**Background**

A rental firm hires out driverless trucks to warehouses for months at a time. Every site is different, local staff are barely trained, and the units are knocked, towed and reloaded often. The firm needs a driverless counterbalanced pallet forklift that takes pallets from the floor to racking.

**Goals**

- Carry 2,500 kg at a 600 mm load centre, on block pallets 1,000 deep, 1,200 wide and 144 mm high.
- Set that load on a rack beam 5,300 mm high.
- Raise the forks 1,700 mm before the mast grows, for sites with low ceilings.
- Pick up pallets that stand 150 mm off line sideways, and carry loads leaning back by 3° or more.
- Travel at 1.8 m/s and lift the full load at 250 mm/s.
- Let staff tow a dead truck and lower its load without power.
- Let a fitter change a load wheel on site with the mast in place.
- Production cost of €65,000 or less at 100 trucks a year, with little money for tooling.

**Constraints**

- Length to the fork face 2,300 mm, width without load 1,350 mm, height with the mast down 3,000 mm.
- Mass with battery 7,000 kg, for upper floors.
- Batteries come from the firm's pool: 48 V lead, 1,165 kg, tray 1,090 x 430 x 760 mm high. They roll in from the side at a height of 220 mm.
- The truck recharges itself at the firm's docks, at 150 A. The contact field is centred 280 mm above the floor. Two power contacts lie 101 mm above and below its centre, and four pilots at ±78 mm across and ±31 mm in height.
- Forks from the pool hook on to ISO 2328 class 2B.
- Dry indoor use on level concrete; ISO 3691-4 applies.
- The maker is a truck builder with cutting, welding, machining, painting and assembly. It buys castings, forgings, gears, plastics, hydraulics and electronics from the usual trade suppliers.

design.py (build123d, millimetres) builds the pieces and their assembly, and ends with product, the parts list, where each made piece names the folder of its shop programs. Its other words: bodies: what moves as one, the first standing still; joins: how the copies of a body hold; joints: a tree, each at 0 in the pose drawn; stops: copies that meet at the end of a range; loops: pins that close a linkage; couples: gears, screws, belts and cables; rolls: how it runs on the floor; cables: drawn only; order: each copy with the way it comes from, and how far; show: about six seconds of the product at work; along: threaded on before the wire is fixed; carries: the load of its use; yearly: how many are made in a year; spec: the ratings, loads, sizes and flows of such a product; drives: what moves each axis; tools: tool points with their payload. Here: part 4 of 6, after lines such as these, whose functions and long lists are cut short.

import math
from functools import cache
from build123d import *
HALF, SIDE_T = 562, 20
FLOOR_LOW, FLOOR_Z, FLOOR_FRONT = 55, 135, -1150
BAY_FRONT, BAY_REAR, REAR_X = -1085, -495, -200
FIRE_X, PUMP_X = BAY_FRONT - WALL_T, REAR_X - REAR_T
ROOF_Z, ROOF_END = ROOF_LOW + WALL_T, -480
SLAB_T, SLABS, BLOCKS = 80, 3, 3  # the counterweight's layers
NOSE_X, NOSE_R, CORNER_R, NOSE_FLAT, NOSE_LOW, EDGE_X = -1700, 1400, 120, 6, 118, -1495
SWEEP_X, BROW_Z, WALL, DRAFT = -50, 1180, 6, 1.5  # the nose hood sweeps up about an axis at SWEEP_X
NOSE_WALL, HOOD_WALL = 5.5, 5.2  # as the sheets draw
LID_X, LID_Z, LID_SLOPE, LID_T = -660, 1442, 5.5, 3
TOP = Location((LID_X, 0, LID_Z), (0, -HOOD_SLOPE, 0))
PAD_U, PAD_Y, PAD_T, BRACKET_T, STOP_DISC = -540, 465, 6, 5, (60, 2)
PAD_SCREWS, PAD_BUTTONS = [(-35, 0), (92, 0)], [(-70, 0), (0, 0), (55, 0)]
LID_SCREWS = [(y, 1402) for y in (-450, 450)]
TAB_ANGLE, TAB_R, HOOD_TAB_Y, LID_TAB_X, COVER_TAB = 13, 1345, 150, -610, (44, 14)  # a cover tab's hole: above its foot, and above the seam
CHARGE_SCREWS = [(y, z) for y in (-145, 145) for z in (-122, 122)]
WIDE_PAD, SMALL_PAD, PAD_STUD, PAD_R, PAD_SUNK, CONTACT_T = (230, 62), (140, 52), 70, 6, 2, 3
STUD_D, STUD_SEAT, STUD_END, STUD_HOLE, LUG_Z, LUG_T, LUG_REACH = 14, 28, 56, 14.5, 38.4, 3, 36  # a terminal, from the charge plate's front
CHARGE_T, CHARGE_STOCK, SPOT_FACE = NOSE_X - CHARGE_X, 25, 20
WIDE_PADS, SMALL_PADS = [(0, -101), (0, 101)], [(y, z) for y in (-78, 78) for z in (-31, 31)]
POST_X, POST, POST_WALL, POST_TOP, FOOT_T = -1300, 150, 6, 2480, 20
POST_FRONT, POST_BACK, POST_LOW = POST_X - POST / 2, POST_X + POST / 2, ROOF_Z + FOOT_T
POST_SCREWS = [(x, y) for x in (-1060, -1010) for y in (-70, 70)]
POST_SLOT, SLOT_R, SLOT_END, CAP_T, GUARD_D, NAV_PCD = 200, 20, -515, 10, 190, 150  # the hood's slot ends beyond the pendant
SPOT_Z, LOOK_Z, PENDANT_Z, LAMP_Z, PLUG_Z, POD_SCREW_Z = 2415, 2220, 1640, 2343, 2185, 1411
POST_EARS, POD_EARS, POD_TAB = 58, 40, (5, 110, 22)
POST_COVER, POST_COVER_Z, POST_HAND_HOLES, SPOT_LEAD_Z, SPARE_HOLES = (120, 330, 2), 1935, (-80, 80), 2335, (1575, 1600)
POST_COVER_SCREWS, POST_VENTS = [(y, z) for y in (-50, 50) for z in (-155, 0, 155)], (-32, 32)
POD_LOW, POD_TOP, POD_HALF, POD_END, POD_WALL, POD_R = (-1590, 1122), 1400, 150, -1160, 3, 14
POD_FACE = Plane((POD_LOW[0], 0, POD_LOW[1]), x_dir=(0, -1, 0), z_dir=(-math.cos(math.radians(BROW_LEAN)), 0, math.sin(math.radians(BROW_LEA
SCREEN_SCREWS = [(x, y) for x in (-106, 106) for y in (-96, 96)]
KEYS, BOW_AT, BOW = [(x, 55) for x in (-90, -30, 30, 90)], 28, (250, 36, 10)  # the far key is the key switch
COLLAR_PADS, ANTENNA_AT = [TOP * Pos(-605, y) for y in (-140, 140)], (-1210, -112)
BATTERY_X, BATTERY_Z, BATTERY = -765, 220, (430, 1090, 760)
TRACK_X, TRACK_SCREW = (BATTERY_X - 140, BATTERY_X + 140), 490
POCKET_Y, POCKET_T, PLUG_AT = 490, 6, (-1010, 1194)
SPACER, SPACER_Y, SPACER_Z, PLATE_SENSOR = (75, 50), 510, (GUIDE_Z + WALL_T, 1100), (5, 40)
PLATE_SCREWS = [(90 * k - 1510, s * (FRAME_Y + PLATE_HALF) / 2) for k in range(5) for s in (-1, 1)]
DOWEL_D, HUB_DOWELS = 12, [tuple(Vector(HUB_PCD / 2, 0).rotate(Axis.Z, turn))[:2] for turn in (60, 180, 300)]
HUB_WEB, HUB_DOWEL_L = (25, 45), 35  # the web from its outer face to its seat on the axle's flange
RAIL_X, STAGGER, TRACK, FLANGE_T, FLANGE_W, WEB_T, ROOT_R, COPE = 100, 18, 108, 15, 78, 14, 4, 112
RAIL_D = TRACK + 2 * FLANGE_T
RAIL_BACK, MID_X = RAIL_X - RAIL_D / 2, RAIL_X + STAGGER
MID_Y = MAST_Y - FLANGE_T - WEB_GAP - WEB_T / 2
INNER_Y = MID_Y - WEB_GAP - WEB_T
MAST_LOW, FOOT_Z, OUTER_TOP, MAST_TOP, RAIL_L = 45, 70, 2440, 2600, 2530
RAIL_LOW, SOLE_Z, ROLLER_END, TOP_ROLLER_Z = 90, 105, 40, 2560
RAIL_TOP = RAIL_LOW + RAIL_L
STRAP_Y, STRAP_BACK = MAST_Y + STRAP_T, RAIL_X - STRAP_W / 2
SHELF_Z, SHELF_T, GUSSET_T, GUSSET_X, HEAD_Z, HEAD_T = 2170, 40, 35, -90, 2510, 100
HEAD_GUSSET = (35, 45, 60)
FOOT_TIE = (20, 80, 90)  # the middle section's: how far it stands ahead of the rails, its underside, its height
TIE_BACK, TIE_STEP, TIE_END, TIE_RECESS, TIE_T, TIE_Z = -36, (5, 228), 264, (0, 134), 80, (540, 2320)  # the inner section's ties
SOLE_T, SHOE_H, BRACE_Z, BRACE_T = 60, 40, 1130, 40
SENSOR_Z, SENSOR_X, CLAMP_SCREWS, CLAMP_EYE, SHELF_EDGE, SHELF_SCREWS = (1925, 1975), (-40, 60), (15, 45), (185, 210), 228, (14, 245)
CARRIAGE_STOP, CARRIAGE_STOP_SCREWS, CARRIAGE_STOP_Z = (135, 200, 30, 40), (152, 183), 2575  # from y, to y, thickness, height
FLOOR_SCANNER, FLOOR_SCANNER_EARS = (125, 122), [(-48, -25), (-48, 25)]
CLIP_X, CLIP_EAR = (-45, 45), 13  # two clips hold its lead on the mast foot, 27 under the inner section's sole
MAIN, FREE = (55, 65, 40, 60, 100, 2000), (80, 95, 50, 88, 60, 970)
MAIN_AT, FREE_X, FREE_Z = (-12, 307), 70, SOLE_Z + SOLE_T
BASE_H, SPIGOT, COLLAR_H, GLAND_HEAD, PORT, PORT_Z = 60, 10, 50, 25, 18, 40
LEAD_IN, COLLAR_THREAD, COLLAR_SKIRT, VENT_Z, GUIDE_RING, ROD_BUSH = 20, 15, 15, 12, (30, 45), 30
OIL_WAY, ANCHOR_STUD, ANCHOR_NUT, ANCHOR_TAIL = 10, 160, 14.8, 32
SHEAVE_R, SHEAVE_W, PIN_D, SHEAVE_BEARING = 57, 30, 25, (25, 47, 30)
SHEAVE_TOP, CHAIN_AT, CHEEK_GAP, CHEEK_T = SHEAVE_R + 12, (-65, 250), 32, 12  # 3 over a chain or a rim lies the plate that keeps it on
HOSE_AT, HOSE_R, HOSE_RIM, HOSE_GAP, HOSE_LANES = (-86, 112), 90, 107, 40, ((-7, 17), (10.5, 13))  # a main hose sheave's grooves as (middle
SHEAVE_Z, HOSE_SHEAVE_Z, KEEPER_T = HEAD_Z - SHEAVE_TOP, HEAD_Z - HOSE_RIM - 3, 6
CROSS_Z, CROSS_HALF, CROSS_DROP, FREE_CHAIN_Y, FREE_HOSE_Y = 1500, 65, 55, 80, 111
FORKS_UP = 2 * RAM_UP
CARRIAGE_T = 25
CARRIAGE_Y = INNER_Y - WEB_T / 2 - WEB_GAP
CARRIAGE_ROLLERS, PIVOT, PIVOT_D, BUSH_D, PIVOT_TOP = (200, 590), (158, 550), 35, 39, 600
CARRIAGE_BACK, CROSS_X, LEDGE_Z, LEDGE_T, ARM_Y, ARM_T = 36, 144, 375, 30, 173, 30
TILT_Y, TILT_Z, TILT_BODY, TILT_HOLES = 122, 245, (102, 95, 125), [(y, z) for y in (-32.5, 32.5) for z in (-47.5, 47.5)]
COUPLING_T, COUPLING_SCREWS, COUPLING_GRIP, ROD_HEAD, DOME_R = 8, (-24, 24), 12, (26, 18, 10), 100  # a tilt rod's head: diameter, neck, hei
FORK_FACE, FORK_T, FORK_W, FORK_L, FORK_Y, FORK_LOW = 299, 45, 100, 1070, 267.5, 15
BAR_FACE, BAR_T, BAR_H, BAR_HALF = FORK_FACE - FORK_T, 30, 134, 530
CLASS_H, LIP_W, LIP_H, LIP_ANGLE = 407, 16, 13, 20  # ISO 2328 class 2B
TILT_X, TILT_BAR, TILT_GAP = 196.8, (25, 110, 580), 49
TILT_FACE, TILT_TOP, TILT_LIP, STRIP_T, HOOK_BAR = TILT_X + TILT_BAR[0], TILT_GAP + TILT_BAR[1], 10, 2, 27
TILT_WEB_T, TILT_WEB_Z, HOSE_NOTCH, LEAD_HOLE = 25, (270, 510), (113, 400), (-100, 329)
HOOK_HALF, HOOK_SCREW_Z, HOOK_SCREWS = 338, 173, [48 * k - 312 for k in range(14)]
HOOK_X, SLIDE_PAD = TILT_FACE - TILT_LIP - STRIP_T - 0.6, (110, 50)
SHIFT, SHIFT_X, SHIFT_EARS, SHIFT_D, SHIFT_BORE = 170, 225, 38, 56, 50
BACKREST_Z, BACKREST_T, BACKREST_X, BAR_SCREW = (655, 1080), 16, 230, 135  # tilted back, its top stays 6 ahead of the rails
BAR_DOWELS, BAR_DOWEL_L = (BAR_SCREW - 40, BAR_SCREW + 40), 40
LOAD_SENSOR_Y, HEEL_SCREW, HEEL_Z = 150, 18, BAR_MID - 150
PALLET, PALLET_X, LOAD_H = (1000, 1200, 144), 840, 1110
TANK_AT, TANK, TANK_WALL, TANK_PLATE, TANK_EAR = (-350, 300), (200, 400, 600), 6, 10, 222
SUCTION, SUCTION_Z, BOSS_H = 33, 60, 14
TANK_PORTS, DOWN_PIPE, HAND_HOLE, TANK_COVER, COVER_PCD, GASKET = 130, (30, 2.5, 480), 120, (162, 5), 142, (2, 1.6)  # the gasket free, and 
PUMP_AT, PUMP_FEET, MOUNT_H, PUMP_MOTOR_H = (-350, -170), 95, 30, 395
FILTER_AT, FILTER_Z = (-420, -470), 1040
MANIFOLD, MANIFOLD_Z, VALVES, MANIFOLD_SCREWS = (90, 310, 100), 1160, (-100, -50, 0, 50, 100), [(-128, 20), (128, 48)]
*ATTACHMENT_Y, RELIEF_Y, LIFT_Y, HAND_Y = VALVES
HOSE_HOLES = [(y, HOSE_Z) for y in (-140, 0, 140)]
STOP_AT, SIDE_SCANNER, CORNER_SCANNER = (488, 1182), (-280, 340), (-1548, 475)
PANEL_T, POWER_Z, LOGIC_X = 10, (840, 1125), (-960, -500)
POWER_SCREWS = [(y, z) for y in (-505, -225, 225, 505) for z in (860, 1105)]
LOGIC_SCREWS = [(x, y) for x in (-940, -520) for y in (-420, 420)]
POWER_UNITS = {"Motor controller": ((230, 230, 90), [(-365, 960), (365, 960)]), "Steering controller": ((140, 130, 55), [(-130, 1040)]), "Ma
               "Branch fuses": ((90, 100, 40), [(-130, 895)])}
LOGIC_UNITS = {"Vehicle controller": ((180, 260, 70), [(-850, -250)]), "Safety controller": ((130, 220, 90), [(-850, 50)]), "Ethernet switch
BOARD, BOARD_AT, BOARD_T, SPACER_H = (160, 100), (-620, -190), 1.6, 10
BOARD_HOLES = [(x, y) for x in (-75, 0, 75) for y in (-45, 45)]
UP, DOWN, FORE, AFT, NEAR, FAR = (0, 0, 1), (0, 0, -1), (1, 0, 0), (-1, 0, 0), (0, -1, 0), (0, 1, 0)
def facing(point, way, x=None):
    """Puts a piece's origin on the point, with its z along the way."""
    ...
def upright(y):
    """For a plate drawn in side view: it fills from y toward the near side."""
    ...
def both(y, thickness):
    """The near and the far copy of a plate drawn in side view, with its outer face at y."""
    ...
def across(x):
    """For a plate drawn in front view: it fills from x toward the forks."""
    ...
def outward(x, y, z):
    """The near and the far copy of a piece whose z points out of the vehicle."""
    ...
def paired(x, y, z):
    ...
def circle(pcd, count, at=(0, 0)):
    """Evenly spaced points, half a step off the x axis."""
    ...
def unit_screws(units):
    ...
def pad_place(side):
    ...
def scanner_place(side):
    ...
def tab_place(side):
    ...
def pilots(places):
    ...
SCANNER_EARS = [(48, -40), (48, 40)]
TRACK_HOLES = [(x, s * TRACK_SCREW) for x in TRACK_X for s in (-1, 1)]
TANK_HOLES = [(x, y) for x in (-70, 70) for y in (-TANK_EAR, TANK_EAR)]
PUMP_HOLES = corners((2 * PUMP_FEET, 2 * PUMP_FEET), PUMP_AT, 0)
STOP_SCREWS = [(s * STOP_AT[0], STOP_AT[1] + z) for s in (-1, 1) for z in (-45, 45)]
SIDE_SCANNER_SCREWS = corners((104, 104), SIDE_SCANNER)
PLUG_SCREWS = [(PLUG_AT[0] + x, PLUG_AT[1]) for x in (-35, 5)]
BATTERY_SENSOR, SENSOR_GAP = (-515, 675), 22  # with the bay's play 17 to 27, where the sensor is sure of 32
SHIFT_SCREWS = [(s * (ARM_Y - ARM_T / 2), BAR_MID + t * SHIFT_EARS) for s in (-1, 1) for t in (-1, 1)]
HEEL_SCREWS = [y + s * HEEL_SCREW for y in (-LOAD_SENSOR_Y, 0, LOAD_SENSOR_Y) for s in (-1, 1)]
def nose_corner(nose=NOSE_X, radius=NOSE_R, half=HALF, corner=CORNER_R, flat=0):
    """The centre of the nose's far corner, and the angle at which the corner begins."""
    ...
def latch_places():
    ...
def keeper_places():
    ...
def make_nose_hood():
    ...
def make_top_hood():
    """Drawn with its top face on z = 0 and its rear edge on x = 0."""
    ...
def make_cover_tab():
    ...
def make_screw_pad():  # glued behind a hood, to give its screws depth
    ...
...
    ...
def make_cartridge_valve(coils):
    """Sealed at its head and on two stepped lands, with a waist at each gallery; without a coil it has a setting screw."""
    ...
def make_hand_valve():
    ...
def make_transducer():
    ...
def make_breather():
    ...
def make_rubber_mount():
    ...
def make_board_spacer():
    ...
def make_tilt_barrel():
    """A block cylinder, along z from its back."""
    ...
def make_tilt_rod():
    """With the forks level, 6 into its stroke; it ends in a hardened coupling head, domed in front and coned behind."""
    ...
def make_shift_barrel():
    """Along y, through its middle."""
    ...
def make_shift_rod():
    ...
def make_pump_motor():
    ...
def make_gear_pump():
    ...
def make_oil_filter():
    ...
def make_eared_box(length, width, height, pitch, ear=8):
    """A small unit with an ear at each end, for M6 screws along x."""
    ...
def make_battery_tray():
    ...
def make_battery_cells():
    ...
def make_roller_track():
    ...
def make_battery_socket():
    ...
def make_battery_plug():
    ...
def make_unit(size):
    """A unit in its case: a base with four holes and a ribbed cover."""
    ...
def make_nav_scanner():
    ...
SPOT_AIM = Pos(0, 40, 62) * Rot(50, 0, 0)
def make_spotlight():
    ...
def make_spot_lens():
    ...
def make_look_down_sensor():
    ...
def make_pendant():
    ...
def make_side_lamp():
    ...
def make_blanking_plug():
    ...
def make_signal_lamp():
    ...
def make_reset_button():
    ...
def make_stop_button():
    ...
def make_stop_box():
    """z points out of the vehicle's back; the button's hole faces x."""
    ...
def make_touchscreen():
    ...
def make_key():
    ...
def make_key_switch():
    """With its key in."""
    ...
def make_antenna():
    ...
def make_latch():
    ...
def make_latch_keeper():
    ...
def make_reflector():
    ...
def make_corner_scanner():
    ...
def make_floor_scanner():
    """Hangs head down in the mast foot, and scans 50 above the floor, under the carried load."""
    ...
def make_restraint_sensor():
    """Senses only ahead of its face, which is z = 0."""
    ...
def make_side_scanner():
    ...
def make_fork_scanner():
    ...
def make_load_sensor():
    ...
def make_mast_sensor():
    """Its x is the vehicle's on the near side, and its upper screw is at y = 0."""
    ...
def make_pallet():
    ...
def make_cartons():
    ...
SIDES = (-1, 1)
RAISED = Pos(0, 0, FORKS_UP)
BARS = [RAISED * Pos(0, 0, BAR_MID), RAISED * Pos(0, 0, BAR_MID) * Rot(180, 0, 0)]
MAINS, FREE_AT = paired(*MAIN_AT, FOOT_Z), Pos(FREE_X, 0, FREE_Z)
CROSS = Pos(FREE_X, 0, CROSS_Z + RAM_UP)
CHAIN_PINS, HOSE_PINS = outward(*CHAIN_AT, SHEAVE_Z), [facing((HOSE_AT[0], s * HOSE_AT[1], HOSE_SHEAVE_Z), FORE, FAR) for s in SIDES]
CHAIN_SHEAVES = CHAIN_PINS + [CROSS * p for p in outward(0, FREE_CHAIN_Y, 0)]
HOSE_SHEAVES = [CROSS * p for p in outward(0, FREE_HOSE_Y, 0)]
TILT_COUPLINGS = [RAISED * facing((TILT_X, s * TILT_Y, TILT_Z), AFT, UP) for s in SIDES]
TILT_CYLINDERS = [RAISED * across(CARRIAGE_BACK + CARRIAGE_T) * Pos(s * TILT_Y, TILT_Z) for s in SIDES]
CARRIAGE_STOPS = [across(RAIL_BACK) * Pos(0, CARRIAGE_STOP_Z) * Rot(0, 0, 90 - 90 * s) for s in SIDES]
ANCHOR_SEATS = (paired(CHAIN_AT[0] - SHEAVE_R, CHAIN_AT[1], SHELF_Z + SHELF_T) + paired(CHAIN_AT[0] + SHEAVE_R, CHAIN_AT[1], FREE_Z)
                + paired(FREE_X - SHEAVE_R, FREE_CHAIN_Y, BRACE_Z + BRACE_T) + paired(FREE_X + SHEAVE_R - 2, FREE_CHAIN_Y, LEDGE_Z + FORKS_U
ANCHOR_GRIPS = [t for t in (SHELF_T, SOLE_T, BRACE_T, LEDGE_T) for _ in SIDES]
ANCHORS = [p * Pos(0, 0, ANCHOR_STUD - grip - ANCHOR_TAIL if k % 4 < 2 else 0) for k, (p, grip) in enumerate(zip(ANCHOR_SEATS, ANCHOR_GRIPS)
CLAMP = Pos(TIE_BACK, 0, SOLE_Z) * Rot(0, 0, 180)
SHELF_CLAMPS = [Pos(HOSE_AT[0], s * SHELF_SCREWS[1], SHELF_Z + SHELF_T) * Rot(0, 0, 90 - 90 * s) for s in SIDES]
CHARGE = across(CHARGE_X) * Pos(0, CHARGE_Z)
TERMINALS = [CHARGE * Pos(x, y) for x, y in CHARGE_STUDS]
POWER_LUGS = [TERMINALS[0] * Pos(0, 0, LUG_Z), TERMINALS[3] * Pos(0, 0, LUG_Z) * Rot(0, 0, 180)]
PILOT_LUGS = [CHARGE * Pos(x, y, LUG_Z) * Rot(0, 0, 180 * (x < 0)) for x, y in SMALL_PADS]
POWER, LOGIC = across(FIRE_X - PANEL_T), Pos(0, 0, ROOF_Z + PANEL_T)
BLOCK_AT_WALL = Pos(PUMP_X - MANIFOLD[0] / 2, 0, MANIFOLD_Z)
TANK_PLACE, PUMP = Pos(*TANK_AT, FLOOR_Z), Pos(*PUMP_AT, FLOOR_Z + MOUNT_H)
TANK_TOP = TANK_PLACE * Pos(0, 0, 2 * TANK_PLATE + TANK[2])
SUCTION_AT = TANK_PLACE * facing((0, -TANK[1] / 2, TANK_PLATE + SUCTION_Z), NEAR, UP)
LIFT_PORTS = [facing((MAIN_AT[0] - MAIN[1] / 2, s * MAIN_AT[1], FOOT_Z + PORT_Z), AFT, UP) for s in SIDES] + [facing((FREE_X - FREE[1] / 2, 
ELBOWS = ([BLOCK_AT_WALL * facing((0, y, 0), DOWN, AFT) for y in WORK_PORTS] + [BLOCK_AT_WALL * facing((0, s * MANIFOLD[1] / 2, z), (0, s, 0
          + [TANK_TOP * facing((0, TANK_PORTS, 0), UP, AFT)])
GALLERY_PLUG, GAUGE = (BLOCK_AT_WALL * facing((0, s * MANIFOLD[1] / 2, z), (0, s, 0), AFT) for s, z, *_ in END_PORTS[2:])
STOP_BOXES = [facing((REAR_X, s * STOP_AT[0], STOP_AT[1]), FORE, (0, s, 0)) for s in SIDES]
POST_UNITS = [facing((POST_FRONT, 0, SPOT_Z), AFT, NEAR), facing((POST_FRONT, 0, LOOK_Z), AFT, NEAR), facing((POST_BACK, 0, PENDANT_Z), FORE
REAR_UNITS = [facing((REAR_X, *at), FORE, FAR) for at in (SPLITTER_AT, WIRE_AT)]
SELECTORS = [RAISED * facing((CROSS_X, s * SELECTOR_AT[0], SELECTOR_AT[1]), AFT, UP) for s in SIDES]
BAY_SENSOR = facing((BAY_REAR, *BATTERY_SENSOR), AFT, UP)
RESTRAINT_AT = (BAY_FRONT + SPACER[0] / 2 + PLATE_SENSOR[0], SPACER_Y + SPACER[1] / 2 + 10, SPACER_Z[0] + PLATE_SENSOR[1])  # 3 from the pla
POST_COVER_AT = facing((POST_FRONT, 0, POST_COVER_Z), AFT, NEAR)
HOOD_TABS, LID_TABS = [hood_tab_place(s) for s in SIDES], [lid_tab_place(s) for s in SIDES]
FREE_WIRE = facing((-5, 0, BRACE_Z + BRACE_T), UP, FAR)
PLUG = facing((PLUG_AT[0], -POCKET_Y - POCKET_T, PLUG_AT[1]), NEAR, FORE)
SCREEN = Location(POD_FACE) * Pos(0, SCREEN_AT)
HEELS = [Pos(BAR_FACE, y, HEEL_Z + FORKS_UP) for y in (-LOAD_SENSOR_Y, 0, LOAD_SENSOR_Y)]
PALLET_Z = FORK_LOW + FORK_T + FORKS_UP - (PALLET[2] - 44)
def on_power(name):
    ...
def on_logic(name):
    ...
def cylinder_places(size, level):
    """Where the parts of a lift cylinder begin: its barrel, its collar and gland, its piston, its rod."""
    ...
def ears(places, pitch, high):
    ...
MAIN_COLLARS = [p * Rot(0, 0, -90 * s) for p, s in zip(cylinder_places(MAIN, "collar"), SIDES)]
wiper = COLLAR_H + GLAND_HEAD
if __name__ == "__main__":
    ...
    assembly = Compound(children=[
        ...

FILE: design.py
        *[p * make_shelf_clamp() for p in SHELF_CLAMPS],  # Shelf clamp
        *[p * make_cap_screw(8, 30) for p in ears(SHELF_CLAMPS, 2 * SHELF_SCREWS[0], 12)],  # Shelf screw
        Pos(*FLOOR_SCANNER, FOOT_Z) * make_floor_scanner(),  # Floor scanner-1
        *[Pos(*FLOOR_SCANNER, FOOT_Z) * Pos(x, y, 6) * make_cap_screw(6, 20) for x, y in FLOOR_SCANNER_EARS],  # Floor scanner screw
        *[Pos(x, FLOOR_SCANNER[1], FOOT_Z) * make_lead_clip() for x in CLIP_X],  # Lead clip
        *[Pos(x, FLOOR_SCANNER[1] + CLIP_EAR, FOOT_Z + 1.5) * make_cap_screw(6, 12) for x in CLIP_X],  # Clip screw
        # Middle and inner sections
        Pos(MID_X, -MID_Y, RAIL_LOW) * make_middle_rail(-1),  # Near middle rail-1
        Pos(MID_X, MID_Y, RAIL_LOW) * make_middle_rail(1),  # Far middle rail-1
        Pos(RAIL_X, -INNER_Y, RAIL_LOW) * make_inner_rail(-1),  # Near inner rail-1
        Pos(RAIL_X, INNER_Y, RAIL_LOW) * make_inner_rail(1),  # Far inner rail-1
        Pos(0, 0, FOOT_TIE[1]) * make_middle_tie(),  # Middle tie-1
        Pos(0, 0, HEAD_Z) * make_middle_head(),  # Middle head-1
        *[p * make_head_gusset() for p in paired(MID_X - (RAIL_D + HEAD_GUSSET[0]) / 2, MID_Y + (HEAD_GUSSET[1] - WEB_T) / 2, HEAD_Z - HEAD_GUSSET[2])],  # Head gusset
        *[Pos(CHAIN_AT[0], 0, SHEAVE_Z) * p * make_sheave_cheek() for out in (-CHEEK_GAP / 2, CHEEK_GAP / 2 + CHEEK_T) for p in both(CHAIN_AT[1] + out, CHEEK_T)],  # Sheave cheek
        *[p * Pos(0, 0, z) * make_hose_cheek() for p in HOSE_PINS for z in (-HOSE_GAP / 2 - CHEEK_T, HOSE_GAP / 2)],  # Hose cheek
        *[p * make_sheave_pin() for p in CHAIN_PINS],  # Sheave pin
        *[p * make_hose_pin() for p in HOSE_PINS],  # Hose pin
        *[p * make_chain_sheave() for p in CHAIN_SHEAVES],  # Chain sheave
        *[p * make_race(SHEAVE_BEARING, False) for p in CHAIN_SHEAVES],  # Sheave bearing inner
        *[p * make_race(SHEAVE_BEARING, True) for p in CHAIN_SHEAVES],  # Sheave bearing outer
        *[p * make_hose_sheave() for p in HOSE_SHEAVES],  # Hose sheave
        *[p * make_main_hose_sheave() for p in HOSE_PINS],  # Main hose sheave
        Pos(0, 0, SOLE_Z) * make_inner_sole(),  # Inner sole-1
        *[Pos(RAIL_X, s * (INNER_Y - WEB_T / 2), RAIL_LOW) * Rot(0, 0, 90 + 90 * s) * make_inner_shoe() for s in SIDES],  # Inner shoe
        Pos(0, 0, BRACE_Z) * make_inner_brace(),  # Inner brace-1
        *[Pos(0, 0, z) * make_inner_tie() for z in TIE_Z],  # Inner tie
        Pos(0, 0, RAIL_TOP - 10 - TIE_T) * make_inner_head(),  # Inner head-1
        *[p * make_carriage_stop() for p in CARRIAGE_STOPS],  # Carriage stop
        *[p * Pos(y, 0, CARRIAGE_STOP[2]) * make_sunk_screw(12, 50) for p in CARRIAGE_STOPS for y in CARRIAGE_STOP_SCREWS],  # Carriage stop screw
        *[p * make_chain_anchor(ANCHOR_STUD) for p in ANCHORS[:2] + ANCHORS[4:6]],  # Chain anchor
        *[p * make_chain_anchor(SOLE_T + ANCHOR_TAIL) for p in ANCHORS[2:4]],  # Sole anchor
        *[p * make_chain_anchor(LEDGE_T + ANCHOR_TAIL) for p in ANCHORS[6:]],  # Ledge anchor
        *[p * Pos(0, 0, -grip - k * ANCHOR_NUT) * Rot(0, 0, 90) * make_nut(16) for k in (1, 2) for p, grip in zip(ANCHOR_SEATS, ANCHOR_GRIPS)],  # Anchor nut
        *[p * Rot(0, 0, 90) * make_nut(16) for p in ANCHOR_SEATS[:2] + ANCHOR_SEATS[4:6]],  # Anchor top nut
        CLAMP * make_hose_clamp(),  # Hose clamp-1
        *[CLAMP * facing((28, 0, z), FORE) * make_cap_screw(8, 40) for z in CLAMP_SCREWS],  # Clamp screw
        # Lift cylinders
        *[p * make_main_base() for p in MAINS],  # Main base
        *[p * make_main_barrel() for p in cylinder_places(MAIN, "barrel")],  # Main barrel
        *[p * make_main_collar() for p in MAIN_COLLARS],  # Main collar
        *[p * facing((-(MAIN[1] + 9) / 2, 0, VENT_Z), AFT, UP) * make_vent_elbow() for p in MAIN_COLLARS],  # Vent elbow
        *[p * make_main_gland() for p in cylinder_places(MAIN, "collar")],  # Main gland
        *[p * Pos(0, 0, wiper) * make_wiper(MAIN[2]) for p in cylinder_places(MAIN, "collar")],  # Main wiper
        *[p * make_rod_bush(MAIN) for p in cylinder_places(MAIN, "collar")],  # Main bush
        *[p * make_main_piston() for p in cylinder_places(MAIN, "piston")],  # Main piston
        *[p * make_piston_seal(MAIN[0]) for p in cylinder_places(MAIN, "piston")],  # Main seal
        *[p * make_guide_ring(MAIN[0]) for p in cylinder_places(MAIN, "piston")],  # Main guide ring
        *[p * make_main_rod() for p in cylinder_places(MAIN, "rod")],  # Main rod
        *[p * Rot(180, 0, 0) * make_sunk_screw(12, 40) for p in paired(*MAIN_AT, MAST_LOW)],  # Base screw
        *[p * make_cap_screw(12, 120) for p in paired(*MAIN_AT, HEAD_Z + HEAD_T)],  # Rod screw
        FREE_AT * make_free_base(),  # Free base-1
        *[p * make_free_barrel() for p in cylinder_places(FREE, "barrel")],  # Free barrel
        *[p * make_free_collar() for p in cylinder_places(FREE, "collar")],  # Free collar
        *[p * make_free_gland() for p in cylinder_places(FREE, "collar")],  # Free gland
        *[p * Pos(0, 0, wiper) * make_wiper(FREE[2]) for p in cylinder_places(FREE, "collar")],  # Free wiper
        *[p * make_rod_bush(FREE) for p in cylinder_places(FREE, "collar")],  # Free bush
        *[p * make_free_piston() for p in cylinder_places(FREE, "piston")],  # Free piston
        *[p * make_piston_seal(FREE[0]) for p in cylinder_places(FREE, "piston")],  # Free seal
        *[p * make_guide_ring(FREE[0]) for p in cylinder_places(FREE, "piston")],  # Free guide ring
        *[p * make_free_rod() for p in cylinder_places(FREE, "rod")],  # Free rod
        facing((FREE_X, 0, SOLE_Z), DOWN) * make_cap_screw(12, 75),  # Sole screw-1
        CROSS * Pos(0, 0, SHEAVE_TOP + KEEPER_T) * make_cap_screw(12, 150),  # Crosshead screw-1
        CROSS * Pos(0, 0, SHEAVE_TOP) * make_chain_keeper(),  # Chain keeper-1
        CROSS * make_crosshead(),  # Crosshead-1
        CROSS * facing((0, -FREE_HOSE_Y - CHEEK_GAP / 2, 0), FAR, UP) * make_crosshead_axle(),  # Crosshead axle-1
        *[p * make_elbow(PORT) for p in LIFT_PORTS],  # Burst valve
        *[p * make_elbow(PORT) for p in ELBOWS],  # Elbow
        # Carriage, tilt frame and forks
        *[RAISED * p * make_carriage_plate() for p in both(CARRIAGE_Y, CARRIAGE_T)],  # Carriage plate
        RAISED * across(CROSS_X) * make_carriage_web(),  # Carriage web-1
        *[RAISED * p * make_carriage_ledge() for p in (Pos(0, 0, LEDGE_Z) * Rot(180, 0, 0), Pos(0, 0, LEDGE_Z - LEDGE_T))],  # Carriage ledge
        *[p * Pos(0, 0, -CARRIAGE_T) * make_thrust_plate() for p in TILT_CYLINDERS],  # Thrust plate
        RAISED * facing((PIVOT[0], -CARRIAGE_Y, PIVOT[1]), FAR) * make_pivot_shaft(),  # Pivot shaft-1
        *[RAISED * p * make_stud(10, -20, 0) for p in paired(PIVOT[0], CARRIAGE_Y - CARRIAGE_T / 2, PIVOT[1] + (PIVOT_D - 0.03) / 2 + 20)],  # Pivot set screw
        *[RAISED * p * make_pivot_bush() for p in outward(PIVOT[0], ARM_Y, PIVOT[1])],  # Pivot bush
        *[p * make_tilt_barrel() for p in TILT_CYLINDERS],  # Tilt barrel
        *[p * make_tilt_rod() for p in TILT_CYLINDERS],  # Tilt rod
        *[p * Pos(x, y, TILT_BODY[0] - 17) * make_cap_screw(16, 110) for p in TILT_CYLINDERS for x, y in TILT_HOLES],  # Tilt screw
        *[RAISED * p * make_tilt_arm() for p in both(ARM_Y, ARM_T)],  # Tilt arm
        RAISED * across(TILT_X - TILT_WEB_T) * make_tilt_web(),  # Tilt web-1
        *[p * make_tilt_bar() for p in BARS],  # Tilt bar
        *[p * make_tilt_coupling() for p in TILT_COUPLINGS],  # Tilt coupling
        *[p * Pos(0, y, COUPLING_GRIP) * make_cap_screw(10, 30) for p in TILT_COUPLINGS for y in COUPLING_SCREWS],  # Coupling screw
        *[p * make_slide_plate(TILT_BAR[2], TILT_LIP) for p in [b * across(TILT_FACE - TILT_LIP - STRIP_T) * Pos(0, TILT_TOP - 6) for b in BARS] + [BARS[0] * Pos(TILT_FACE - TILT_LIP / 2, 0, TILT_TOP) * Rot(0, 0, 90)]],  # Slide strip
        *[p * across(TILT_FACE) * Pos(s * TILT_Y, TILT_TOP - SLIDE_PAD[1] / 2) * make_slide_plate(*SLIDE_PAD) for p in BARS for s in SIDES],  # Slide pad
        BARS[0] * Pos(SHIFT_X, 0, 0) * make_shift_barrel(),  # Shift barrel-1
        BARS[0] * Pos(SHIFT_X, 0, 0) * make_shift_rod(),  # Shift rod-1
        *[RAISED * facing((TILT_X + 15, y, z), FORE) * make_cap_screw(12, 30) for y, z in SHIFT_SCREWS],  # Shift screw
        *[p * make_hook_bar() for p in BARS],  # Hook bar
        *[p * facing((BAR_FACE - BAR_T - HOOK_BAR, y, HOOK_SCREW_Z), AFT) * make_sunk_screw(12, 40) for p in BARS for y in HOOK_SCREWS],  # Hook screw
        BARS[0] * make_upper_bar(),  # Upper bar-1
        BARS[1] * make_lower_bar(),  # Lower bar-1
        *[RAISED * p * make_backrest_side() for p in both(BAR_HALF + BACKREST_T, BACKREST_T)],  # Backrest side
        RAISED * across(FORK_FACE - 6) * Pos(0, sum(BACKREST_Z) / 2) * make_backrest(),  # Backrest-1
        *[BARS[0] * p * make_cap_screw(16, 40) for s in SIDES for p in outward(BAR_FACE - BAR_T / 2, BAR_HALF + BACKREST_T, s * BAR_SCREW)],  # Bar screw
        *[BARS[0] * p * make_pull_dowel() for s in SIDES for z in BAR_DOWELS for p in outward(BAR_FACE - BAR_T / 2, BAR_HALF + BACKREST_T - BAR_DOWEL_L, s * z)],  # Bar dowel
        *[BARS[0] * p * make_cap_screw(12, 30) for p in outward(SHIFT_X, BAR_HALF + BACKREST_T, 0)],  # Shift rod screw
        *[RAISED * upright(s * FORK_Y) * make_fork() for s in SIDES],  # Fork
        *[BARS[0] * p * make_cap_screw(8, 50) for p in paired(BAR_FACE - LIP_W / 2, FORK_Y, CLASS_H / 2 + 36)],  # Fork lock screw
        HEELS[1] * make_fork_scanner(),  # Fork scanner-1
        *[p * make_load_sensor() for p in HEELS[::2]],  # Load sensor
        *[facing((BAR_FACE + 8, y, HEEL_Z + FORKS_UP), FORE) * make_cap_screw(6, 20) for y in HEEL_SCREWS],  # Heel screw
        SELECTORS[0] * make_eared_box(36, 70, 40, 50),  # Carriage junction box-1
        SELECTORS[1] * make_eared_box(36, 70, 45, 50),  # Selector valve-1
        FREE_WIRE * make_eared_box(70, 44, 70, 90),  # Free lift encoder-1
        REAR_UNITS[0] * make_eared_box(84, 70, 60, 100),  # Lowering valve-1
        REAR_UNITS[1] * make_eared_box(84, 100, 80, 100),  # Main lift encoder-1

        BAY_SENSOR * make_eared_box(54, 40, BAY_REAR - BATTERY_X - BATTERY[0] / 2 - SENSOR_GAP, 70),  # Battery sensor-1
        *[p * make_restraint_sensor() for p in outward(*RESTRAINT_AT)],  # Restraint sensor
        *[p * make_panel_nut(18) for out in (SPACER[1] / 2 + 3, -SPACER[1] / 2) for p in outward(RESTRAINT_AT[0], SPACER_Y + out, RESTRAINT_AT[2])],  # Sensor nut
        *[p * make_cap_screw(6, 20) for p in ears(SELECTORS, 50, 8) + ears([FREE_WIRE], 90, 8) + ears(REAR_UNITS, 100, 8) + ears([BAY_SENSOR], 70, 8)],  # Ear screw
        outward(RAIL_X, STRAP_Y, SENSOR_Z[1])[0] * make_mast_sensor(),  # Mast sensor-1
        *[facing((RAIL_X, -STRAP_Y - 6, z), NEAR) * make_cap_screw(8, 20) for z in SENSOR_Z],  # Mast sensor screw
        # Hydraulic unit
        TANK_PLACE * make_tank_base(),  # Tank base-1
        TANK_PLACE * Pos(0, 0, TANK_PLATE) * make_tank_shell(),  # Tank shell-1
        TANK_TOP * Pos(0, 0, -TANK_PLATE) * make_tank_lid(),  # Tank lid-1
        TANK_TOP * Pos(0, TANK_PORTS, -TANK_PLATE - DOWN_PIPE[2]) * make_return_pipe(),  # Return pipe-1
        TANK_TOP * make_tank_gasket(),  # Tank gasket-1
        TANK_TOP * Pos(0, 0, GASKET[1]) * make_tank_cover(),  # Tank cover-1
        *[TANK_TOP * Pos(x, y, GASKET[1] + TANK_COVER[1]) * make_cap_screw(6, 16) for x, y in circle(COVER_PCD, 6)],  # Tank cover screw
        TANK_PLACE * Rot(180, 0, 0) * make_drain_plug(),  # Drain plug-1
        TANK_TOP * Pos(0, -TANK_PORTS, 0) * make_breather(),  # Breather-1
        SUCTION_AT * make_tank_boss(),  # Tank boss-1
        SUCTION_AT * Pos(0, 0, BOSS_H) * make_suction_elbow(),  # Suction elbow-1
        *[TANK_PLACE * Pos(x, y, TANK_PLATE) * make_cap_screw(10, 25) for x, y in TANK_HOLES],  # Tank screw
        *[Pos(x, y, FLOOR_Z) * make_rubber_mount() for x, y in PUMP_HOLES],  # Rubber mount
        PUMP * make_pump_motor(),  # Pump motor-1
        *[Pos(x, y, FLOOR_Z + MOUNT_H + 15) * make_cap_screw(10, 25) for x, y in PUMP_HOLES],  # Mount screw
        PUMP * Pos(0, 0, PUMP_MOTOR_H) * make_gear_pump(),  # Gear pump-1
        *[p * make_cap_screw(10, 30) for p in ears([PUMP], 136, PUMP_MOTOR_H + 15)],  # Pump screw
        Pos(*FILTER_AT, FILTER_Z) * make_oil_filter(),  # Oil filter-1
        *[Pos(*FILTER_AT, FILTER_Z) * p * make_cap_screw(8, 25) for p in paired(0, 25, 10)],  # Filter screw
        BLOCK_AT_WALL * make_manifold(),  # Manifold-1
        BLOCK_AT_WALL * Pos(0, HAND_Y, MANIFOLD[2]) * make_hand_valve(),  # Hand valve-1
        BLOCK_AT_WALL * Pos(0, RELIEF_Y, MANIFOLD[2]) * make_cartridge_valve(0),  # Relief valve-1
        BLOCK_AT_WALL * Pos(0, LIFT_Y, MANIFOLD[2]) * make_cartridge_valve(2),  # Lift valve-1
        *[BLOCK_AT_WALL * Pos(0, y, MANIFOLD[2]) * make_cartridge_valve(1) for y in ATTACHMENT_Y],  # Attachment valve
        GAUGE * make_transducer(),  # Pressure transducer-1
        GALLERY_PLUG * make_gallery_plug(),  # Gallery plug-1
        *[facing((PUMP_X - MANIFOLD[0], y, MANIFOLD_Z + z), AFT) * make_cap_screw(10, 110) for y, z in MANIFOLD_SCREWS],  # Manifold screw
        *[across(PUMP_X) * Pos(*at) * make_grommet() for at in HOSE_HOLES],  # Grommet
        # Battery and electrics
        *[Pos(x, 0, FLOOR_Z) * make_roller_track() for x in TRACK_X],  # Roller track
        *[Pos(x, y, FLOOR_Z + 5) * make_cap_screw(10, 20) for x, y in TRACK_HOLES],  # Track screw
        Pos(BATTERY_X, 0, BATTERY_Z) * make_battery_tray(),  # Battery tray-1
        Pos(BATTERY_X, 0, BATTERY_Z) * make_battery_cells(),  # Battery cells-1
        PLUG * make_battery_socket(),  # Battery socket-1
        PLUG * make_battery_plug(),  # Battery plug-1
        *[facing((x, -POCKET_Y - POCKET_T - 26, z), NEAR) * make_cap_screw(6, 35) for x, z in PLUG_SCREWS],  # Plug screw
        POWER * make_power_panel(),  # Power panel-1
        *[p * make_unit(POWER_UNITS["Motor controller"][0]) for p in on_power("Motor controller")],  # Motor controller
        *[p * make_unit(POWER_UNITS["Steering controller"][0]) for p in on_power("Steering controller")],  # Steering controller
        *[p * make_unit(POWER_UNITS["Main fuse"][0]) for p in on_power("Main fuse")],  # Main fuse
        *[p * make_unit(POWER_UNITS["Branch fuses"][0]) for p in on_power("Branch fuses")],  # Branch fuses
        *[p * make_unit(POWER_UNITS["Contactor"][0]) for p in on_power("Contactor")],  # Contactor
        *[p * make_unit(POWER_UNITS["Horn"][0]) for p in on_power("Horn")],  # Horn
        *[facing((FIRE_X - PANEL_T - 4, y, z), AFT) * make_cap_screw(6, 12) for y, z in unit_screws(POWER_UNITS)],  # Power unit screw
        *[facing((FIRE_X - PANEL_T, y, z), AFT) * make_cap_screw(8, 25) for y, z in POWER_SCREWS],  # Power panel screw
        Pos(0, 0, ROOF_Z) * make_logic_panel(),  # Logic panel-1
        *[p * make_unit(LOGIC_UNITS["Vehicle controller"][0]) for p in on_logic("Vehicle controller")],  # Vehicle controller
        *[p * make_unit(LOGIC_UNITS["Safety controller"][0]) for p in on_logic("Safety controller")],  # Safety controller
        *[p * make_unit(LOGIC_UNITS["Ethernet switch"][0]) for p in on_logic("Ethernet switch")],  # Ethernet switch
        *[p * make_unit(LOGIC_UNITS["Converter"][0]) for p in on_logic("Converter")],  # Converter
        *[p * make_unit(LOGIC_UNITS["Radio"][0]) for p in on_logic("Radio")],  # Radio
        *[LOGIC * Pos(x, y, 4) * make_cap_screw(6, 12) for x, y in unit_screws(LOGIC_UNITS)],  # Logic unit screw
        *[LOGIC * Pos(x, y) * make_cap_screw(8, 25) for x, y in LOGIC_SCREWS],  # Logic panel screw
        *[LOGIC * Pos(*BOARD_AT) * Pos(x, y) * make_board_spacer() for x, y in BOARD_HOLES],  # Board spacer
        LOGIC * Pos(*BOARD_AT, SPACER_H) * make_driver_board(),  # Driver board-1
        *[LOGIC * Pos(*BOARD_AT, SPACER_H + BOARD_T) * Pos(x, y) * make_cap_screw(3, 6) for x, y in BOARD_HOLES],  # Board screw
        *[scanner_place(s) * make_corner_scanner() for s in SIDES],  # Corner scanner
        *[scanner_place(s) * Pos(*ear, 8) * make_cap_screw(6, 20) for s in SIDES for ear in SCANNER_EARS],  # Corner scanner screw
        *[p * make_side_scanner() for p in outward(SIDE_SCANNER[0], HALF, SIDE_SCANNER[1])],  # Side scanner
        *[p * make_cap_screw(6, 20) for x, z in SIDE_SCANNER_SCREWS for p in outward(x, HALF + 8, z)],  # Side scanner screw
        *[p * make_stop_box() for p in STOP_BOXES],  # Stop box
        *[facing((REAR_X + 40, y, z), FORE) * make_cap_screw(6, 50) for y, z in STOP_SCREWS],  # Stop box screw
        *[pad_place(s) * Pos(*PAD_BUTTONS[2], PAD_T) * make_ring(22.4, STOP_DISC[0], 0, STOP_DISC[1]) for s in SIDES],  # Stop disc
        *[p * make_stop_button() for p in [pad_place(s) * Pos(*PAD_BUTTONS[2], PAD_T + STOP_DISC[1]) for s in SIDES] + [b * facing((37, 0, 33), FORE) for b in STOP_BOXES]],  # Stop button
        # Post
        Pos(0, 0, ROOF_Z) * make_post_foot(),  # Post foot-1
        Pos(POST_X, 0, POST_LOW) * make_post(),  # Post-1
        Pos(POST_X, 0, POST_TOP) * make_post_cap(),  # Post cap-1
        Pos(POST_X, 0, POST_TOP + CAP_T) * make_scanner_guard(),  # Scanner guard-1
        *[Pos(x, y, POST_LOW) * make_cap_screw(16, 40) for x, y in POST_SCREWS],  # Post screw
        Pos(POST_X, 0, POST_TOP + CAP_T) * make_nav_scanner(),  # Navigation scanner-1
        *[Pos(x, y, POST_TOP + CAP_T + 8) * make_cap_screw(6, 16) for x, y in circle(NAV_PCD, 4, (POST_X, 0))],  # Navigation screw
        POST_UNITS[0] * make_spotlight(),  # Spotlight-1
        POST_UNITS[0] * SPOT_AIM * make_spot_lens(),  # Spot lens-1
        POST_UNITS[1] * make_look_down_sensor(),  # Look-down sensor-1
        POST_UNITS[2] * make_pendant(),  # Pendant-1
        *[p * make_button_screw(6, 10) for p in ears(POST_UNITS, 2 * POST_EARS, 4)],  # Post unit screw
        POST_COVER_AT * make_post_cover(),  # Post cover-1
        *[POST_COVER_AT * Pos(x, y, POST_COVER[2]) * make_button_screw(6, 8) for x, y in POST_COVER_SCREWS],  # Post cover screw
        *[p * make_side_lamp() for p in outward(POST_X, POST / 2, LAMP_Z)],  # Side lamp
        *[p * make_blanking_plug() for p in outward(POST_X, POST / 2, PLUG_Z)],  # Blanking plug
        # Covers
        Pos(0, 0, 0) * make_lower_nose(),  # Lower nose-1
        *[tab_place(s) * make_nose_tab() for s in SIDES],  # Nose tab
        *[tab_place(s) * Pos(-TAB_R, 0, 6) * make_cap_screw(10, 20) for s in SIDES],  # Nose screw
        *[Pos(nose_corner(flat=NOSE_FLAT)[0], s * (HALF - CORNER_R), NOSE_LOW + 18) * Rot(0, 0, -s * 45) * make_reflector() for s in SIDES],  # Reflector
        CHARGE * make_charge_plate(),  # Charge plate-1
        *[CHARGE * Pos(x, y, PAD_SUNK - CONTACT_T) * make_wide_contact() for x, y in WIDE_PADS],  # Wide contact
        *[CHARGE * Pos(x, y, PAD_SUNK - CONTACT_T) * make_small_contact() for x, y in SMALL_PADS],  # Small contact
        *[p * make_contact_stud() for p in TERMINALS],  # Contact stud
        *[p * make_ring(STUD_D + 0.3, SPOT_FACE - 0.3, CHARGE_T, STUD_SEAT) for p in TERMINALS],  # Contact bush
        *[p * Pos(0, 0, STUD_SEAT) * make_ring(10.5, 20, 0, 2) for p in TERMINALS],  # Contact washer
        *[p * Pos(0, 0, STUD_SEAT + 2) * make_nut(10) for p in TERMINALS],  # Contact nut
        *[p * make_cable_lug(14) for p in POWER_LUGS],  # Power lug
        *[p * make_cable_lug(6) for p in PILOT_LUGS],  # Pilot lug
        *[p * Pos(0, 0, LUG_T) * make_nut(10) for p in POWER_LUGS + PILOT_LUGS],  # Lug nut
        *[CHARGE * facing((x, y, 0), DOWN) * make_sunk_screw(6, 25) for x, y in CHARGE_SCREWS],  # Charge plate screw
        Pos(0, 0, 0) * make_nose_hood(),  # Nose hood-1
        *[p * Pos(0, 0, WALL + 0.15) * make_cover_tab() for p in HOOD_TABS],  # Hood tab
        *[p * Rot(180, 0, 0) * make_button_screw(6, 12) for p in HOOD_TABS],  # Nose hood screw
        TOP * make_top_hood(),  # Top hood-1
        *[p * make_latch() for p in latch_places()],  # Latch
        *[p * make_latch_keeper() for p in keeper_places()],  # Latch keeper
        *[p * Pos(0, 0, -wall) * make_screw_pad() for places, wall in ((keeper_places(), NOSE_WALL + 0.4), (latch_places(), HOOD_WALL + 0.4), (COLLAR_PADS, HOOD_WALL)) for p in places],  # Screw pad
        *[p * Pos(0, 0, high) * make_tapping_screw(19) for places, high in ((latch_places(), 5), (keeper_places(), 4)) for p in pilots(places)],  # Latch screw
        *[pad_place(s) * make_button_pad() for s in SIDES],  # Button pad
        *[pad_place(s) * Pos(*at, PAD_T) * make_button_screw(5, 16) for s in SIDES for at in PAD_SCREWS],  # Hood screw
        *[pad_place(s) * Pos(*PAD_BUTTONS[0], PAD_T) * make_signal_lamp() for s in SIDES],  # Signal lamp
        *[pad_place(s) * Pos(*PAD_BUTTONS[1], PAD_T) * make_reset_button() for s in SIDES],  # Reset button
        Pos(0, 0, 0) * make_lid(),  # Lid-1
        *[facing((REAR_X + LID_T, y, z), FORE) * make_button_screw(6, 16) for y, z in LID_SCREWS],  # Lid screw
        *[p * Pos(0, 0, LID_T) * make_cover_tab() for p in LID_TABS],  # Lid tab
        *[p * Rot(180, 0, 0) * make_button_screw(6, 10) for p in LID_TABS],  # Lid side screw
        Pos(0, 0, 0) * make_screen_pod(),  # Screen pod-1
        *[facing((POST_FRONT - POD_TAB[0], s * POD_EARS, POD_SCREW_Z), AFT) * make_ring(6.4, 12, 0, 1.6) for s in SIDES],  # Pod washer
        *[facing((POST_FRONT - POD_TAB[0] - 1.6, s * POD_EARS, POD_SCREW_Z), AFT) * make_button_screw(6, 12) for s in SIDES],  # Pod screw
        SCREEN * make_touchscreen(),  # Touchscreen-1
        *[SCREEN * Pos(x, y, 3) * make_tapping_screw(13) for x, y in SCREEN_SCREWS],  # Screen screw
        Location(POD_FACE) * Pos(*KEYS[0]) * make_key_switch(),  # Key switch-1
        *[Location(POD_FACE) * Pos(x, y) * make_key() for x, y in KEYS[1:]],  # Key
        *[Location(POD_FACE) * Pos(x, y, -POD_WALL) * make_panel_nut(16) for x, y in KEYS],  # Key nut
        Pos(0, 0, 0) * make_post_collar(),  # Post collar-1
        *[p * Pos(0, 0, 5) * make_tapping_screw(19) for p in pilots(COLLAR_PADS)],  # Collar screw
        Pos(*ANTENNA_AT, POD_TOP) * make_antenna(),  # Antenna-1
        Pos(*ANTENNA_AT, POD_TOP - POD_WALL) * make_panel_nut(10),  # Antenna nut-1
        Pos(PALLET_X, 0, PALLET_Z) * make_pallet(),  # Pallet-1
        Pos(PALLET_X - 20, 0, PALLET_Z + PALLET[2]) * make_cartons(),  # Cartons-1
    ])


# The product

S355, S235, AL, IRON = "structural steel S355", "mild steel S235", "aluminium 6061-T6", "ductile iron"
GREY, DARK, BLACK, BLUE = "#606166 paint", "#3a3b3e paint", "#1d1e20 paint", "#2c50e8 paint"
STEEL, ZINC = "steel", "zinc steel"

# Made pieces by material and finish, with their numbers of copies
MADE = {
    (S355, GREY): {"Floor": 1, "Nose floor": 1, "Front bulkhead": 1, "Bay wall": 1, "Rear bulkhead": 1, "Roof": 1, "Drive frame": 1, "Drive plate": 1, "Lower side": 2, "Upper side": 2, "Sill": 2, "Rear side": 2, "Header": 2,
                   "Cheek": 2, "Tower": 2, "Wheel guard": 2, "Tip foot": 2, "Bumper post": 3, "Restraint plate": 2, "Steering stop": 2, "Axle nut": 2},
    (S235, GREY): {"Battery spacer": 2, "Battery guide": 1, "Front guide": 1, "Restraint guide": 4, "Pocket wall": 2, "Hood bracket": 4, "Filter shelf": 1, "Lid tab": 2},
    (S235, DARK): {"Ballast slab": 3, "Ballast block": 2 * BLOCKS, "Tank base": 1, "Tank shell": 1, "Tank boss": 1, "Tank lid": 1, "Tank cover": 1, "Return pipe": 1, "Backrest": 1},
    (S235, "#4c4d50 paint"): {"Post foot": 1, "Post": 1, "Post cover": 1, "Post cap": 1, "Scanner guard": 1},
    (S235, BLUE): {"Bumper": 1, "Lower nose": 1, "Nose tab": 2, "Hood tab": 2, "Lid": 1},
    (S355, DARK): {"Mast foot": 1, "Outer rail": 2, "Roller plate": 2, "Middle hoop": 1, "Top hoop": 1, "Rail strap": 2, "Anchor gusset": 2, "Anchor shelf": 2, "Backrest side": 2,
                   "Main base": 2, "Main barrel": 2, "Main collar": 2, "Free base": 1, "Free barrel": 1, "Free collar": 1},
    (S355, BLACK): {"Middle tie": 1, "Middle head": 1, "Head gusset": 2, "Sheave cheek": 4, "Hose cheek": 4, "Inner sole": 1, "Inner shoe": 2, "Inner brace": 1, "Inner tie": 2, "Inner head": 1, "Carriage stop": 2, "Crosshead": 1, "Chain keeper": 1,
                    "Carriage plate": 2, "Carriage web": 1, "Carriage ledge": 2, "Thrust plate": 2, "Tilt arm": 2, "Tilt web": 1, "Tilt bar": 2},
    ("alloy steel 42CrMo4", BLACK): {"Hook bar": 2, "Upper bar": 1, "Lower bar": 1},
    (S355, STEEL): {"Roller stub": 12},
    (S355, ZINC): {"Axle cap": 2, "Wheel spacer": 4, "Bearing spacer": 2, "Stop lug": 1},
    (IRON, DARK): {"Load hub": 2, "Drive hub": 1},
    (IRON, "cast iron"): {"Main gland": 2, "Main piston": 2, "Free gland": 1, "Free piston": 1},
    ("hardened shaft steel", "chrome"): {"Main rod": 2, "Free rod": 1},
    ("alloy steel 42CrMo4", STEEL): {"Load axle": 2, "Crosshead axle": 1, "Pivot shaft": 1, "Sheave pin": 2, "Hose pin": 2, "Ring gear": 1},
    ("case-hardening steel 16MnCr5", STEEL): {"Steering pinion": 1},
    ("steel C45", "blackened steel"): {"Chain sheave": 4},
    ("acetal (POM)", "black plastic"): {"Encoder pinion": 1, "Hose sheave": 2, "Main hose sheave": 2, "Thrust pad": 12},
    (AL, "aluminium"): {"Manifold": 1, "Power panel": 1, "Logic panel": 1},
    (AL, BLUE): {"Button pad": 2},
    ("copper", "copper"): {"Wide contact": 2, "Small contact": 4, "Contact stud": 8},
    ("ABS", "#2c50e8 plastic"): {"Nose hood": 1, "Top hood": 1, "Screw pad": 6},
    ("PA12", "#26272a plastic"): {"Screen pod": 1, "Post collar": 1},
    ("acetal (POM)", "#d5d5d8 plastic"): {"Charge plate": 1},
    ("FR4", "green"): {"Driver board": 1},
}

# Standard parts: copies, size. Screws in metal are of class 8.8, those of hub, hook bars, couplings and drive plate 10.9; they go in with medium threadlocker, as do pistons and glands
STANDARD = {
    "Slab bolt": (4, "ISO4017 M20x280"), "Slab nut": (4, "ISO4032 M20"), "Block stud": (4, "ROD M20x300"), "Block nut": (4, "ISO4032 M20"), "Bumper screw": (3, "ISO10642 M12x50"), "Hub screw": (6, "ISO4762 M12x35"),
    "Ring screw": (8, "ISO4762 M10x75"), "Slewing screw": (8, "ISO4762 M12x60"), "Motor screw": (4, "ISO4762 M8x30"), "Brake screw": (4, "ISO4762 M6x70"), "Encoder screw": (2, "ISO4762 M4x12"),
    "Servo screw": (8, "ISO4762 M8x30"), "End screw": (8, "ISO4762 M10x20"), "Axle screw": (2, "ISO4762 M12x220"), "Mast bolt": (6, "ISO4017 M20x55"), "Mast washer": (6, "ISO7089 M20"), "Stub screw": (2, "ISO10642 M12x70"),
    "Anchor nut": (16, "ISO4032 M16"), "Anchor top nut": (4, "ISO4032 M16"), "Clamp screw": (2, "ISO4762 M8x40"), "Base screw": (2, "ISO10642 M12x40"), "Rod screw": (2, "ISO4762 M12x120"), "Sole screw": (1, "ISO4762 M12x75"),
    "Crosshead screw": (1, "ISO4762 M12x150"), "Pivot set screw": (2, "ISO4026 M10x20"), "Tilt screw": (8, "ISO4762 M16x110"), "Coupling screw": (4, "ISO4762 M10x30"), "Shift screw": (4, "ISO4762 M12x30"),
    "Bar screw": (4, "ISO4762 M16x40"), "Shift rod screw": (2, "ISO4762 M12x30"), "Fork lock screw": (2, "ISO4762 M8x50"), "Heel screw": (6, "ISO4762 M6x20"), "Ear screw": (12, "ISO4762 M6x20"),
    "Mast sensor screw": (2, "ISO4762 M8x20"), "Tank screw": (4, "ISO4762 M10x25"), "Mount screw": (4, "ISO4762 M10x25"), "Pump screw": (2, "ISO4762 M10x30"), "Filter screw": (2, "ISO4762 M8x25"),
    "Manifold screw": (2, "ISO4762 M10x110"), "Track screw": (4, "ISO4762 M10x20"), "Plug screw": (2, "ISO4762 M6x35"), "Power unit screw": (28, "ISO4762 M6x12"), "Power panel screw": (8, "ISO4762 M8x25"),
    "Logic unit screw": (20, "ISO4762 M6x12"), "Logic panel screw": (4, "ISO4762 M8x25"), "Board screw": (6, "ISO4762 M3x6"), "Corner scanner screw": (4, "ISO4762 M6x20"),
    "Side scanner screw": (8, "ISO4762 M6x20"), "Stop box screw": (4, "ISO4762 M6x50"), "Post screw": (4, "ISO4762 M16x40"), "Navigation screw": (4, "ISO4762 M6x16"), "Post unit screw": (6, "ISO7380 M6x10"),
    "Nose screw": (2, "ISO4762 M10x20"), "Contact nut": (8, "ISO4032 M10"), "Lug nut": (6, "ISO4032 M10"), "Contact washer": (8, "ISO7089 M10"), "Pod washer": (2, "ISO7089 M6"),
    "Charge plate screw": (4, "ISO10642 M6x25"), "Latch screw": (8, "TAPPING 4.2x19"), "Nose hood screw": (2, "ISO7380 M6x12"), "Lid side screw": (2, "ISO7380 M6x10"),
    "Hood screw": (4, "ISO7380 M5x16"), "Lid screw": (2, "ISO7380 M6x16"), "Pod screw": (2, "ISO7380 M6x12"), "Screen screw": (4, "TAPPING 4.2x13"), "Collar screw": (4, "TAPPING 4.2x19"),
    "Lug screw": (2, "ISO4762 M12x35"), "Shelf screw": (4, "ISO4762 M8x30"), "Floor scanner screw": (2, "ISO4762 M6x20"), "Carriage stop screw": (4, "ISO10642 M12x50"),
    "Hook screw": (2 * len(HOOK_SCREWS), "ISO10642 M12x40"), "Tank cover screw": (6, "ISO4762 M6x16"), "Post cover screw": (6, "ISO7380 M6x8"),
    "Drive plate screw": (len(PLATE_SCREWS), "ISO10642 M12x70"), "Steering stop screw": (2, "ISO4762 M16x70"), "Hub dowel": (3, f"ISO2338 {DOWEL_D}x{HUB_DOWEL_L}"), "Clip screw": (2, "ISO4762 M6x12"),
}

GEARBOX, DRIVE_MOTOR = "helical-bevel drive gearbox 23.4:1, oil filled, with tapered roller bearings and lip seal", "induction traction motor 48 V 7 kW 2550 rpm with temperature sensor"
STEER_MOTOR, STEER_ENCODER = "steering servo motor 48 V 1 kW with planetary gear 60:1, frame 115, tapered roller bearings in a long nose, 13 mm hexagon on the rear shaft end", "two-channel multi-turn absolute safety encoder 24 V, PL d, with bearing flange"
BRAKE, SLEWING = "spring-applied brake 24 V 55 W 100 N m with latching hand release", "sealed four-point slewing ring bearing 220 x 350 x 50"
TILT_RAM, SHIFT_RAM = "double-acting hydraulic block cylinder 63/40 x 30, 500 bar, with load-holding valve and position sensor", "through-rod hydraulic cylinder 50/20 x 340 with load-holding valve and position sensor"
CELLS, BATTERY_PLUG, SPOT, LATCH = "lead traction battery 48 V 37 kWh, 24 cells in a steel tray", "battery connector SB350, 500 A on 150 mm2", "blue spotlight 24 V 10 W", "hood draw latch with keeper"
DRIVE_TYRE, LOAD_TYRE, TAN = "press-on polyurethane tyre 350 x 100 x 270", "press-on polyurethane tyre 300 x 130 x 200", "#b99a68 plastic"
WHEEL_BALLS, SHEAVE_ROLLERS = "sealed ball bearing 6310-2RS 50 x 110 x 27", "sealed roller bearing NNF 5005 25 x 47 x 30"
MAST_ROLLER, MAST_SECTION = "sealed full-complement mast roller bearing 60 x 107.7 x 31", "hot-rolled mast I-section 138 x 78 x 14, S450J2, 2530 long"

# Other bought parts: copies, name, material, finish, grams
BOUGHT = {
    "Gearbox case": (1, GEARBOX, "cast iron", DARK, 42000), "Gearbox input": (1, GEARBOX, STEEL, STEEL, 900), "Gearbox layshaft": (1, GEARBOX, STEEL, STEEL, 3200), "Gearbox axle": (1, GEARBOX, STEEL, STEEL, 6500),
    "Drive tyre": (1, DRIVE_TYRE, "TPU", TAN, 4000), "Drive tyre band": (1, DRIVE_TYRE, STEEL, DARK, 4800), "Load tyre": (2, LOAD_TYRE, "TPU", TAN, 5400), "Load tyre band": (2, LOAD_TYRE, STEEL, DARK, 4600),
    "Slewing inner ring": (1, SLEWING, STEEL, STEEL, 9500), "Slewing outer ring": (1, SLEWING, STEEL, STEEL, 9700),
    "Drive stator": (1, DRIVE_MOTOR, "aluminium", "aluminium", 26000), "Drive rotor": (1, DRIVE_MOTOR, STEEL, STEEL, 15000),
    "Brake body": (1, BRAKE, STEEL, ZINC, 7500), "Brake disc": (1, BRAKE, STEEL, "blackened steel", 500), "Motor encoder": (1, "two-channel hollow-shaft safety encoder 24 V, PL d", "aluminium", "black plastic", 250),
    "Steering motor": (1, STEER_MOTOR, "aluminium", BLACK, 12000), "Steering shaft": (1, STEER_MOTOR, STEEL, STEEL, 1000),
    "Steering encoder": (1, STEER_ENCODER, "aluminium", "aluminium", 1100), "Encoder shaft": (1, STEER_ENCODER, STEEL, STEEL, 1000),
    "End washer": (8, "shaft end washer 10.5 x 36 x 4", STEEL, ZINC, 30),
    "Wheel bearing inner": (4, WHEEL_BALLS, STEEL, STEEL, 400), "Wheel bearing outer": (4, WHEEL_BALLS, STEEL, STEEL, 700),
    "Sheave bearing inner": (4, SHEAVE_ROLLERS, STEEL, STEEL, 70), "Sheave bearing outer": (4, SHEAVE_ROLLERS, STEEL, STEEL, 160),
    **{f"{side} {stage} rail": (1, f"{MAST_SECTION}, cut as {side.lower()} {stage} rail", S355, BLACK, 75000) for side in ("Near", "Far") for stage in ("middle", "inner")},
    "Mast roller": (12, MAST_ROLLER, STEEL, STEEL, 1100), "Mast roller inner": (12, MAST_ROLLER, STEEL, STEEL, 370), "Pad shim": (12, "shim ring 20 x 58 x 1, packed to suit", STEEL, STEEL, 18),
    "Chain anchor": (4, "leaf chain anchor M16, stud 160", STEEL, ZINC, 450), "Sole anchor": (2, "leaf chain anchor M16, stud 92", STEEL, ZINC, 340), "Ledge anchor": (2, "leaf chain anchor M16, stud 62", STEEL, ZINC, 290),
    "Mast shim": (6, "shim ring 22 x 45 x 2, packed to suit", STEEL, STEEL, 19), "Hose clamp": (1, "rubber-lined hose clamp on a bracket", STEEL, ZINC, 1100),
    "Shelf clamp": (2, "rubber-lined hose clamp on a flat foot", STEEL, ZINC, 170), "Fork": (2, "forged fork arm 100 x 45 x 1070, ISO 2328 class 2B, ISO 2330, 1,250 kg at 600", "alloy steel 42CrMo4", BLUE, 50000),
    "Pivot bush": (2, "flanged PTFE-lined bush 35 x 39 x 26", STEEL, "phosphor bronze", 55), "Tilt coupling": (2, "hardened T-slot coupling for a block cylinder", STEEL, "blackened steel", 380),
    "Slide strip": (3, "PTFE-lined steel slide strip 10 x 2", STEEL, "phosphor bronze", 85), "Slide pad": (4, "PTFE-lined steel slide plate 110 x 50 x 2", STEEL, "phosphor bronze", 80),
    "Main wiper": (2, "metal-cased rod wiper seal 40 x 50 x 9", "TPU", "blue plastic", 10), "Main seal": (2, "piston U-seal 55 x 45 x 8", "TPU", "blue plastic", 6),
    "Free wiper": (1, "metal-cased rod wiper seal 50 x 60 x 9", "TPU", "blue plastic", 12), "Free seal": (1, "piston U-seal 80 x 70 x 8", "TPU", "blue plastic", 9),
    "Main guide ring": (2, "PTFE piston guide tape 15 x 1.5, cut for a 55 bore", "PTFE", "brown plastic", 10), "Free guide ring": (1, "PTFE piston guide tape 15 x 1.5, cut for an 80 bore", "PTFE", "brown plastic", 15),
    "Main bush": (2, "PTFE-lined bush 40 x 44 x 30", STEEL, "phosphor bronze", 60), "Free bush": (1, "PTFE-lined bush 50 x 55 x 30", STEEL, "phosphor bronze", 95),
    "Tank gasket": (1, "flat gasket 162 x 120 x 2", "rubber NBR", "black rubber", 22), "Drain plug": (1, "magnetic drain plug M18 x 1.5 with bonded seal", STEEL, ZINC, 50),
    "Burst valve": (3, "hydraulic elbow fitting with hose-burst valve, M18 x 1.5 taper", STEEL, ZINC, 130),
    "Elbow": (6, "hydraulic elbow fitting M18 x 1.5 taper", STEEL, ZINC, 110), "Suction elbow": (1, "hydraulic elbow fitting M33 x 2 with bonded seal and suction strainer", STEEL, ZINC, 420),
    "Breather": (1, "filler breather M27 x 1.5 with dipstick", "PA6", "black plastic", 90), "Vent elbow": (2, "vent elbow M5 with sintered filter", "brass", "nickel", 30),
    "Hand valve": (1, "manual emergency lowering valve cartridge M22 x 1.5, spring closed", STEEL, "#b3161c paint", 260),
    "Pressure transducer": (1, "two-channel safety pressure transducer 24 V, 250 bar, PL d, M18 x 1.5", "stainless steel 304", STEEL, 150),
    "Gallery plug": (1, "taper screw plug DIN 906 M18 x 1.5", STEEL, ZINC, 16), "Bar dowel": (8, "hardened pull-out dowel ISO 8735 12 x 40", STEEL, STEEL, 33), "Lead clip": (2, "rubber-lined clip for a 6 mm lead", STEEL, ZINC, 8),
    "Tilt barrel": (2, TILT_RAM, STEEL, BLACK, 6900), "Tilt rod": (2, TILT_RAM, STEEL, "chrome", 1300), "Shift barrel": (1, SHIFT_RAM, STEEL, BLACK, 4800), "Shift rod": (1, SHIFT_RAM, STEEL, "chrome", 2900),
    "Selector valve": (1, "6/2 solenoid selector valve 24 V 20 W", STEEL, BLACK, 900), "Lowering valve": (1, "lowering flow regulator block, 35 L/min, with a pressure switch for slack chain", STEEL, ZINC, 2400),
    "Relief valve": (1, "pressure relief cartridge M22 x 1.5, set to 160 bar", STEEL, ZINC, 200), "Lift valve": (1, "3/3 proportional seat valve cartridge M22 x 1.5, two coils 24 V 20 W", STEEL, "black plastic", 750),

    "Attachment valve": (2, "3/2 solenoid cartridge valve M22 x 1.5, 24 V 20 W", STEEL, "black plastic", 450), "Oil filter": (1, "hydraulic pressure filter 10 micron, 60 L/min", STEEL, DARK, 4500),
    "Rubber mount": (4, "rubber mount 40 x 30 M10", "rubber NR", "black rubber", 90), "Pump motor": (1, "induction pump motor 48 V 15 kW 3000 rpm", "aluminium", "aluminium", 62000),
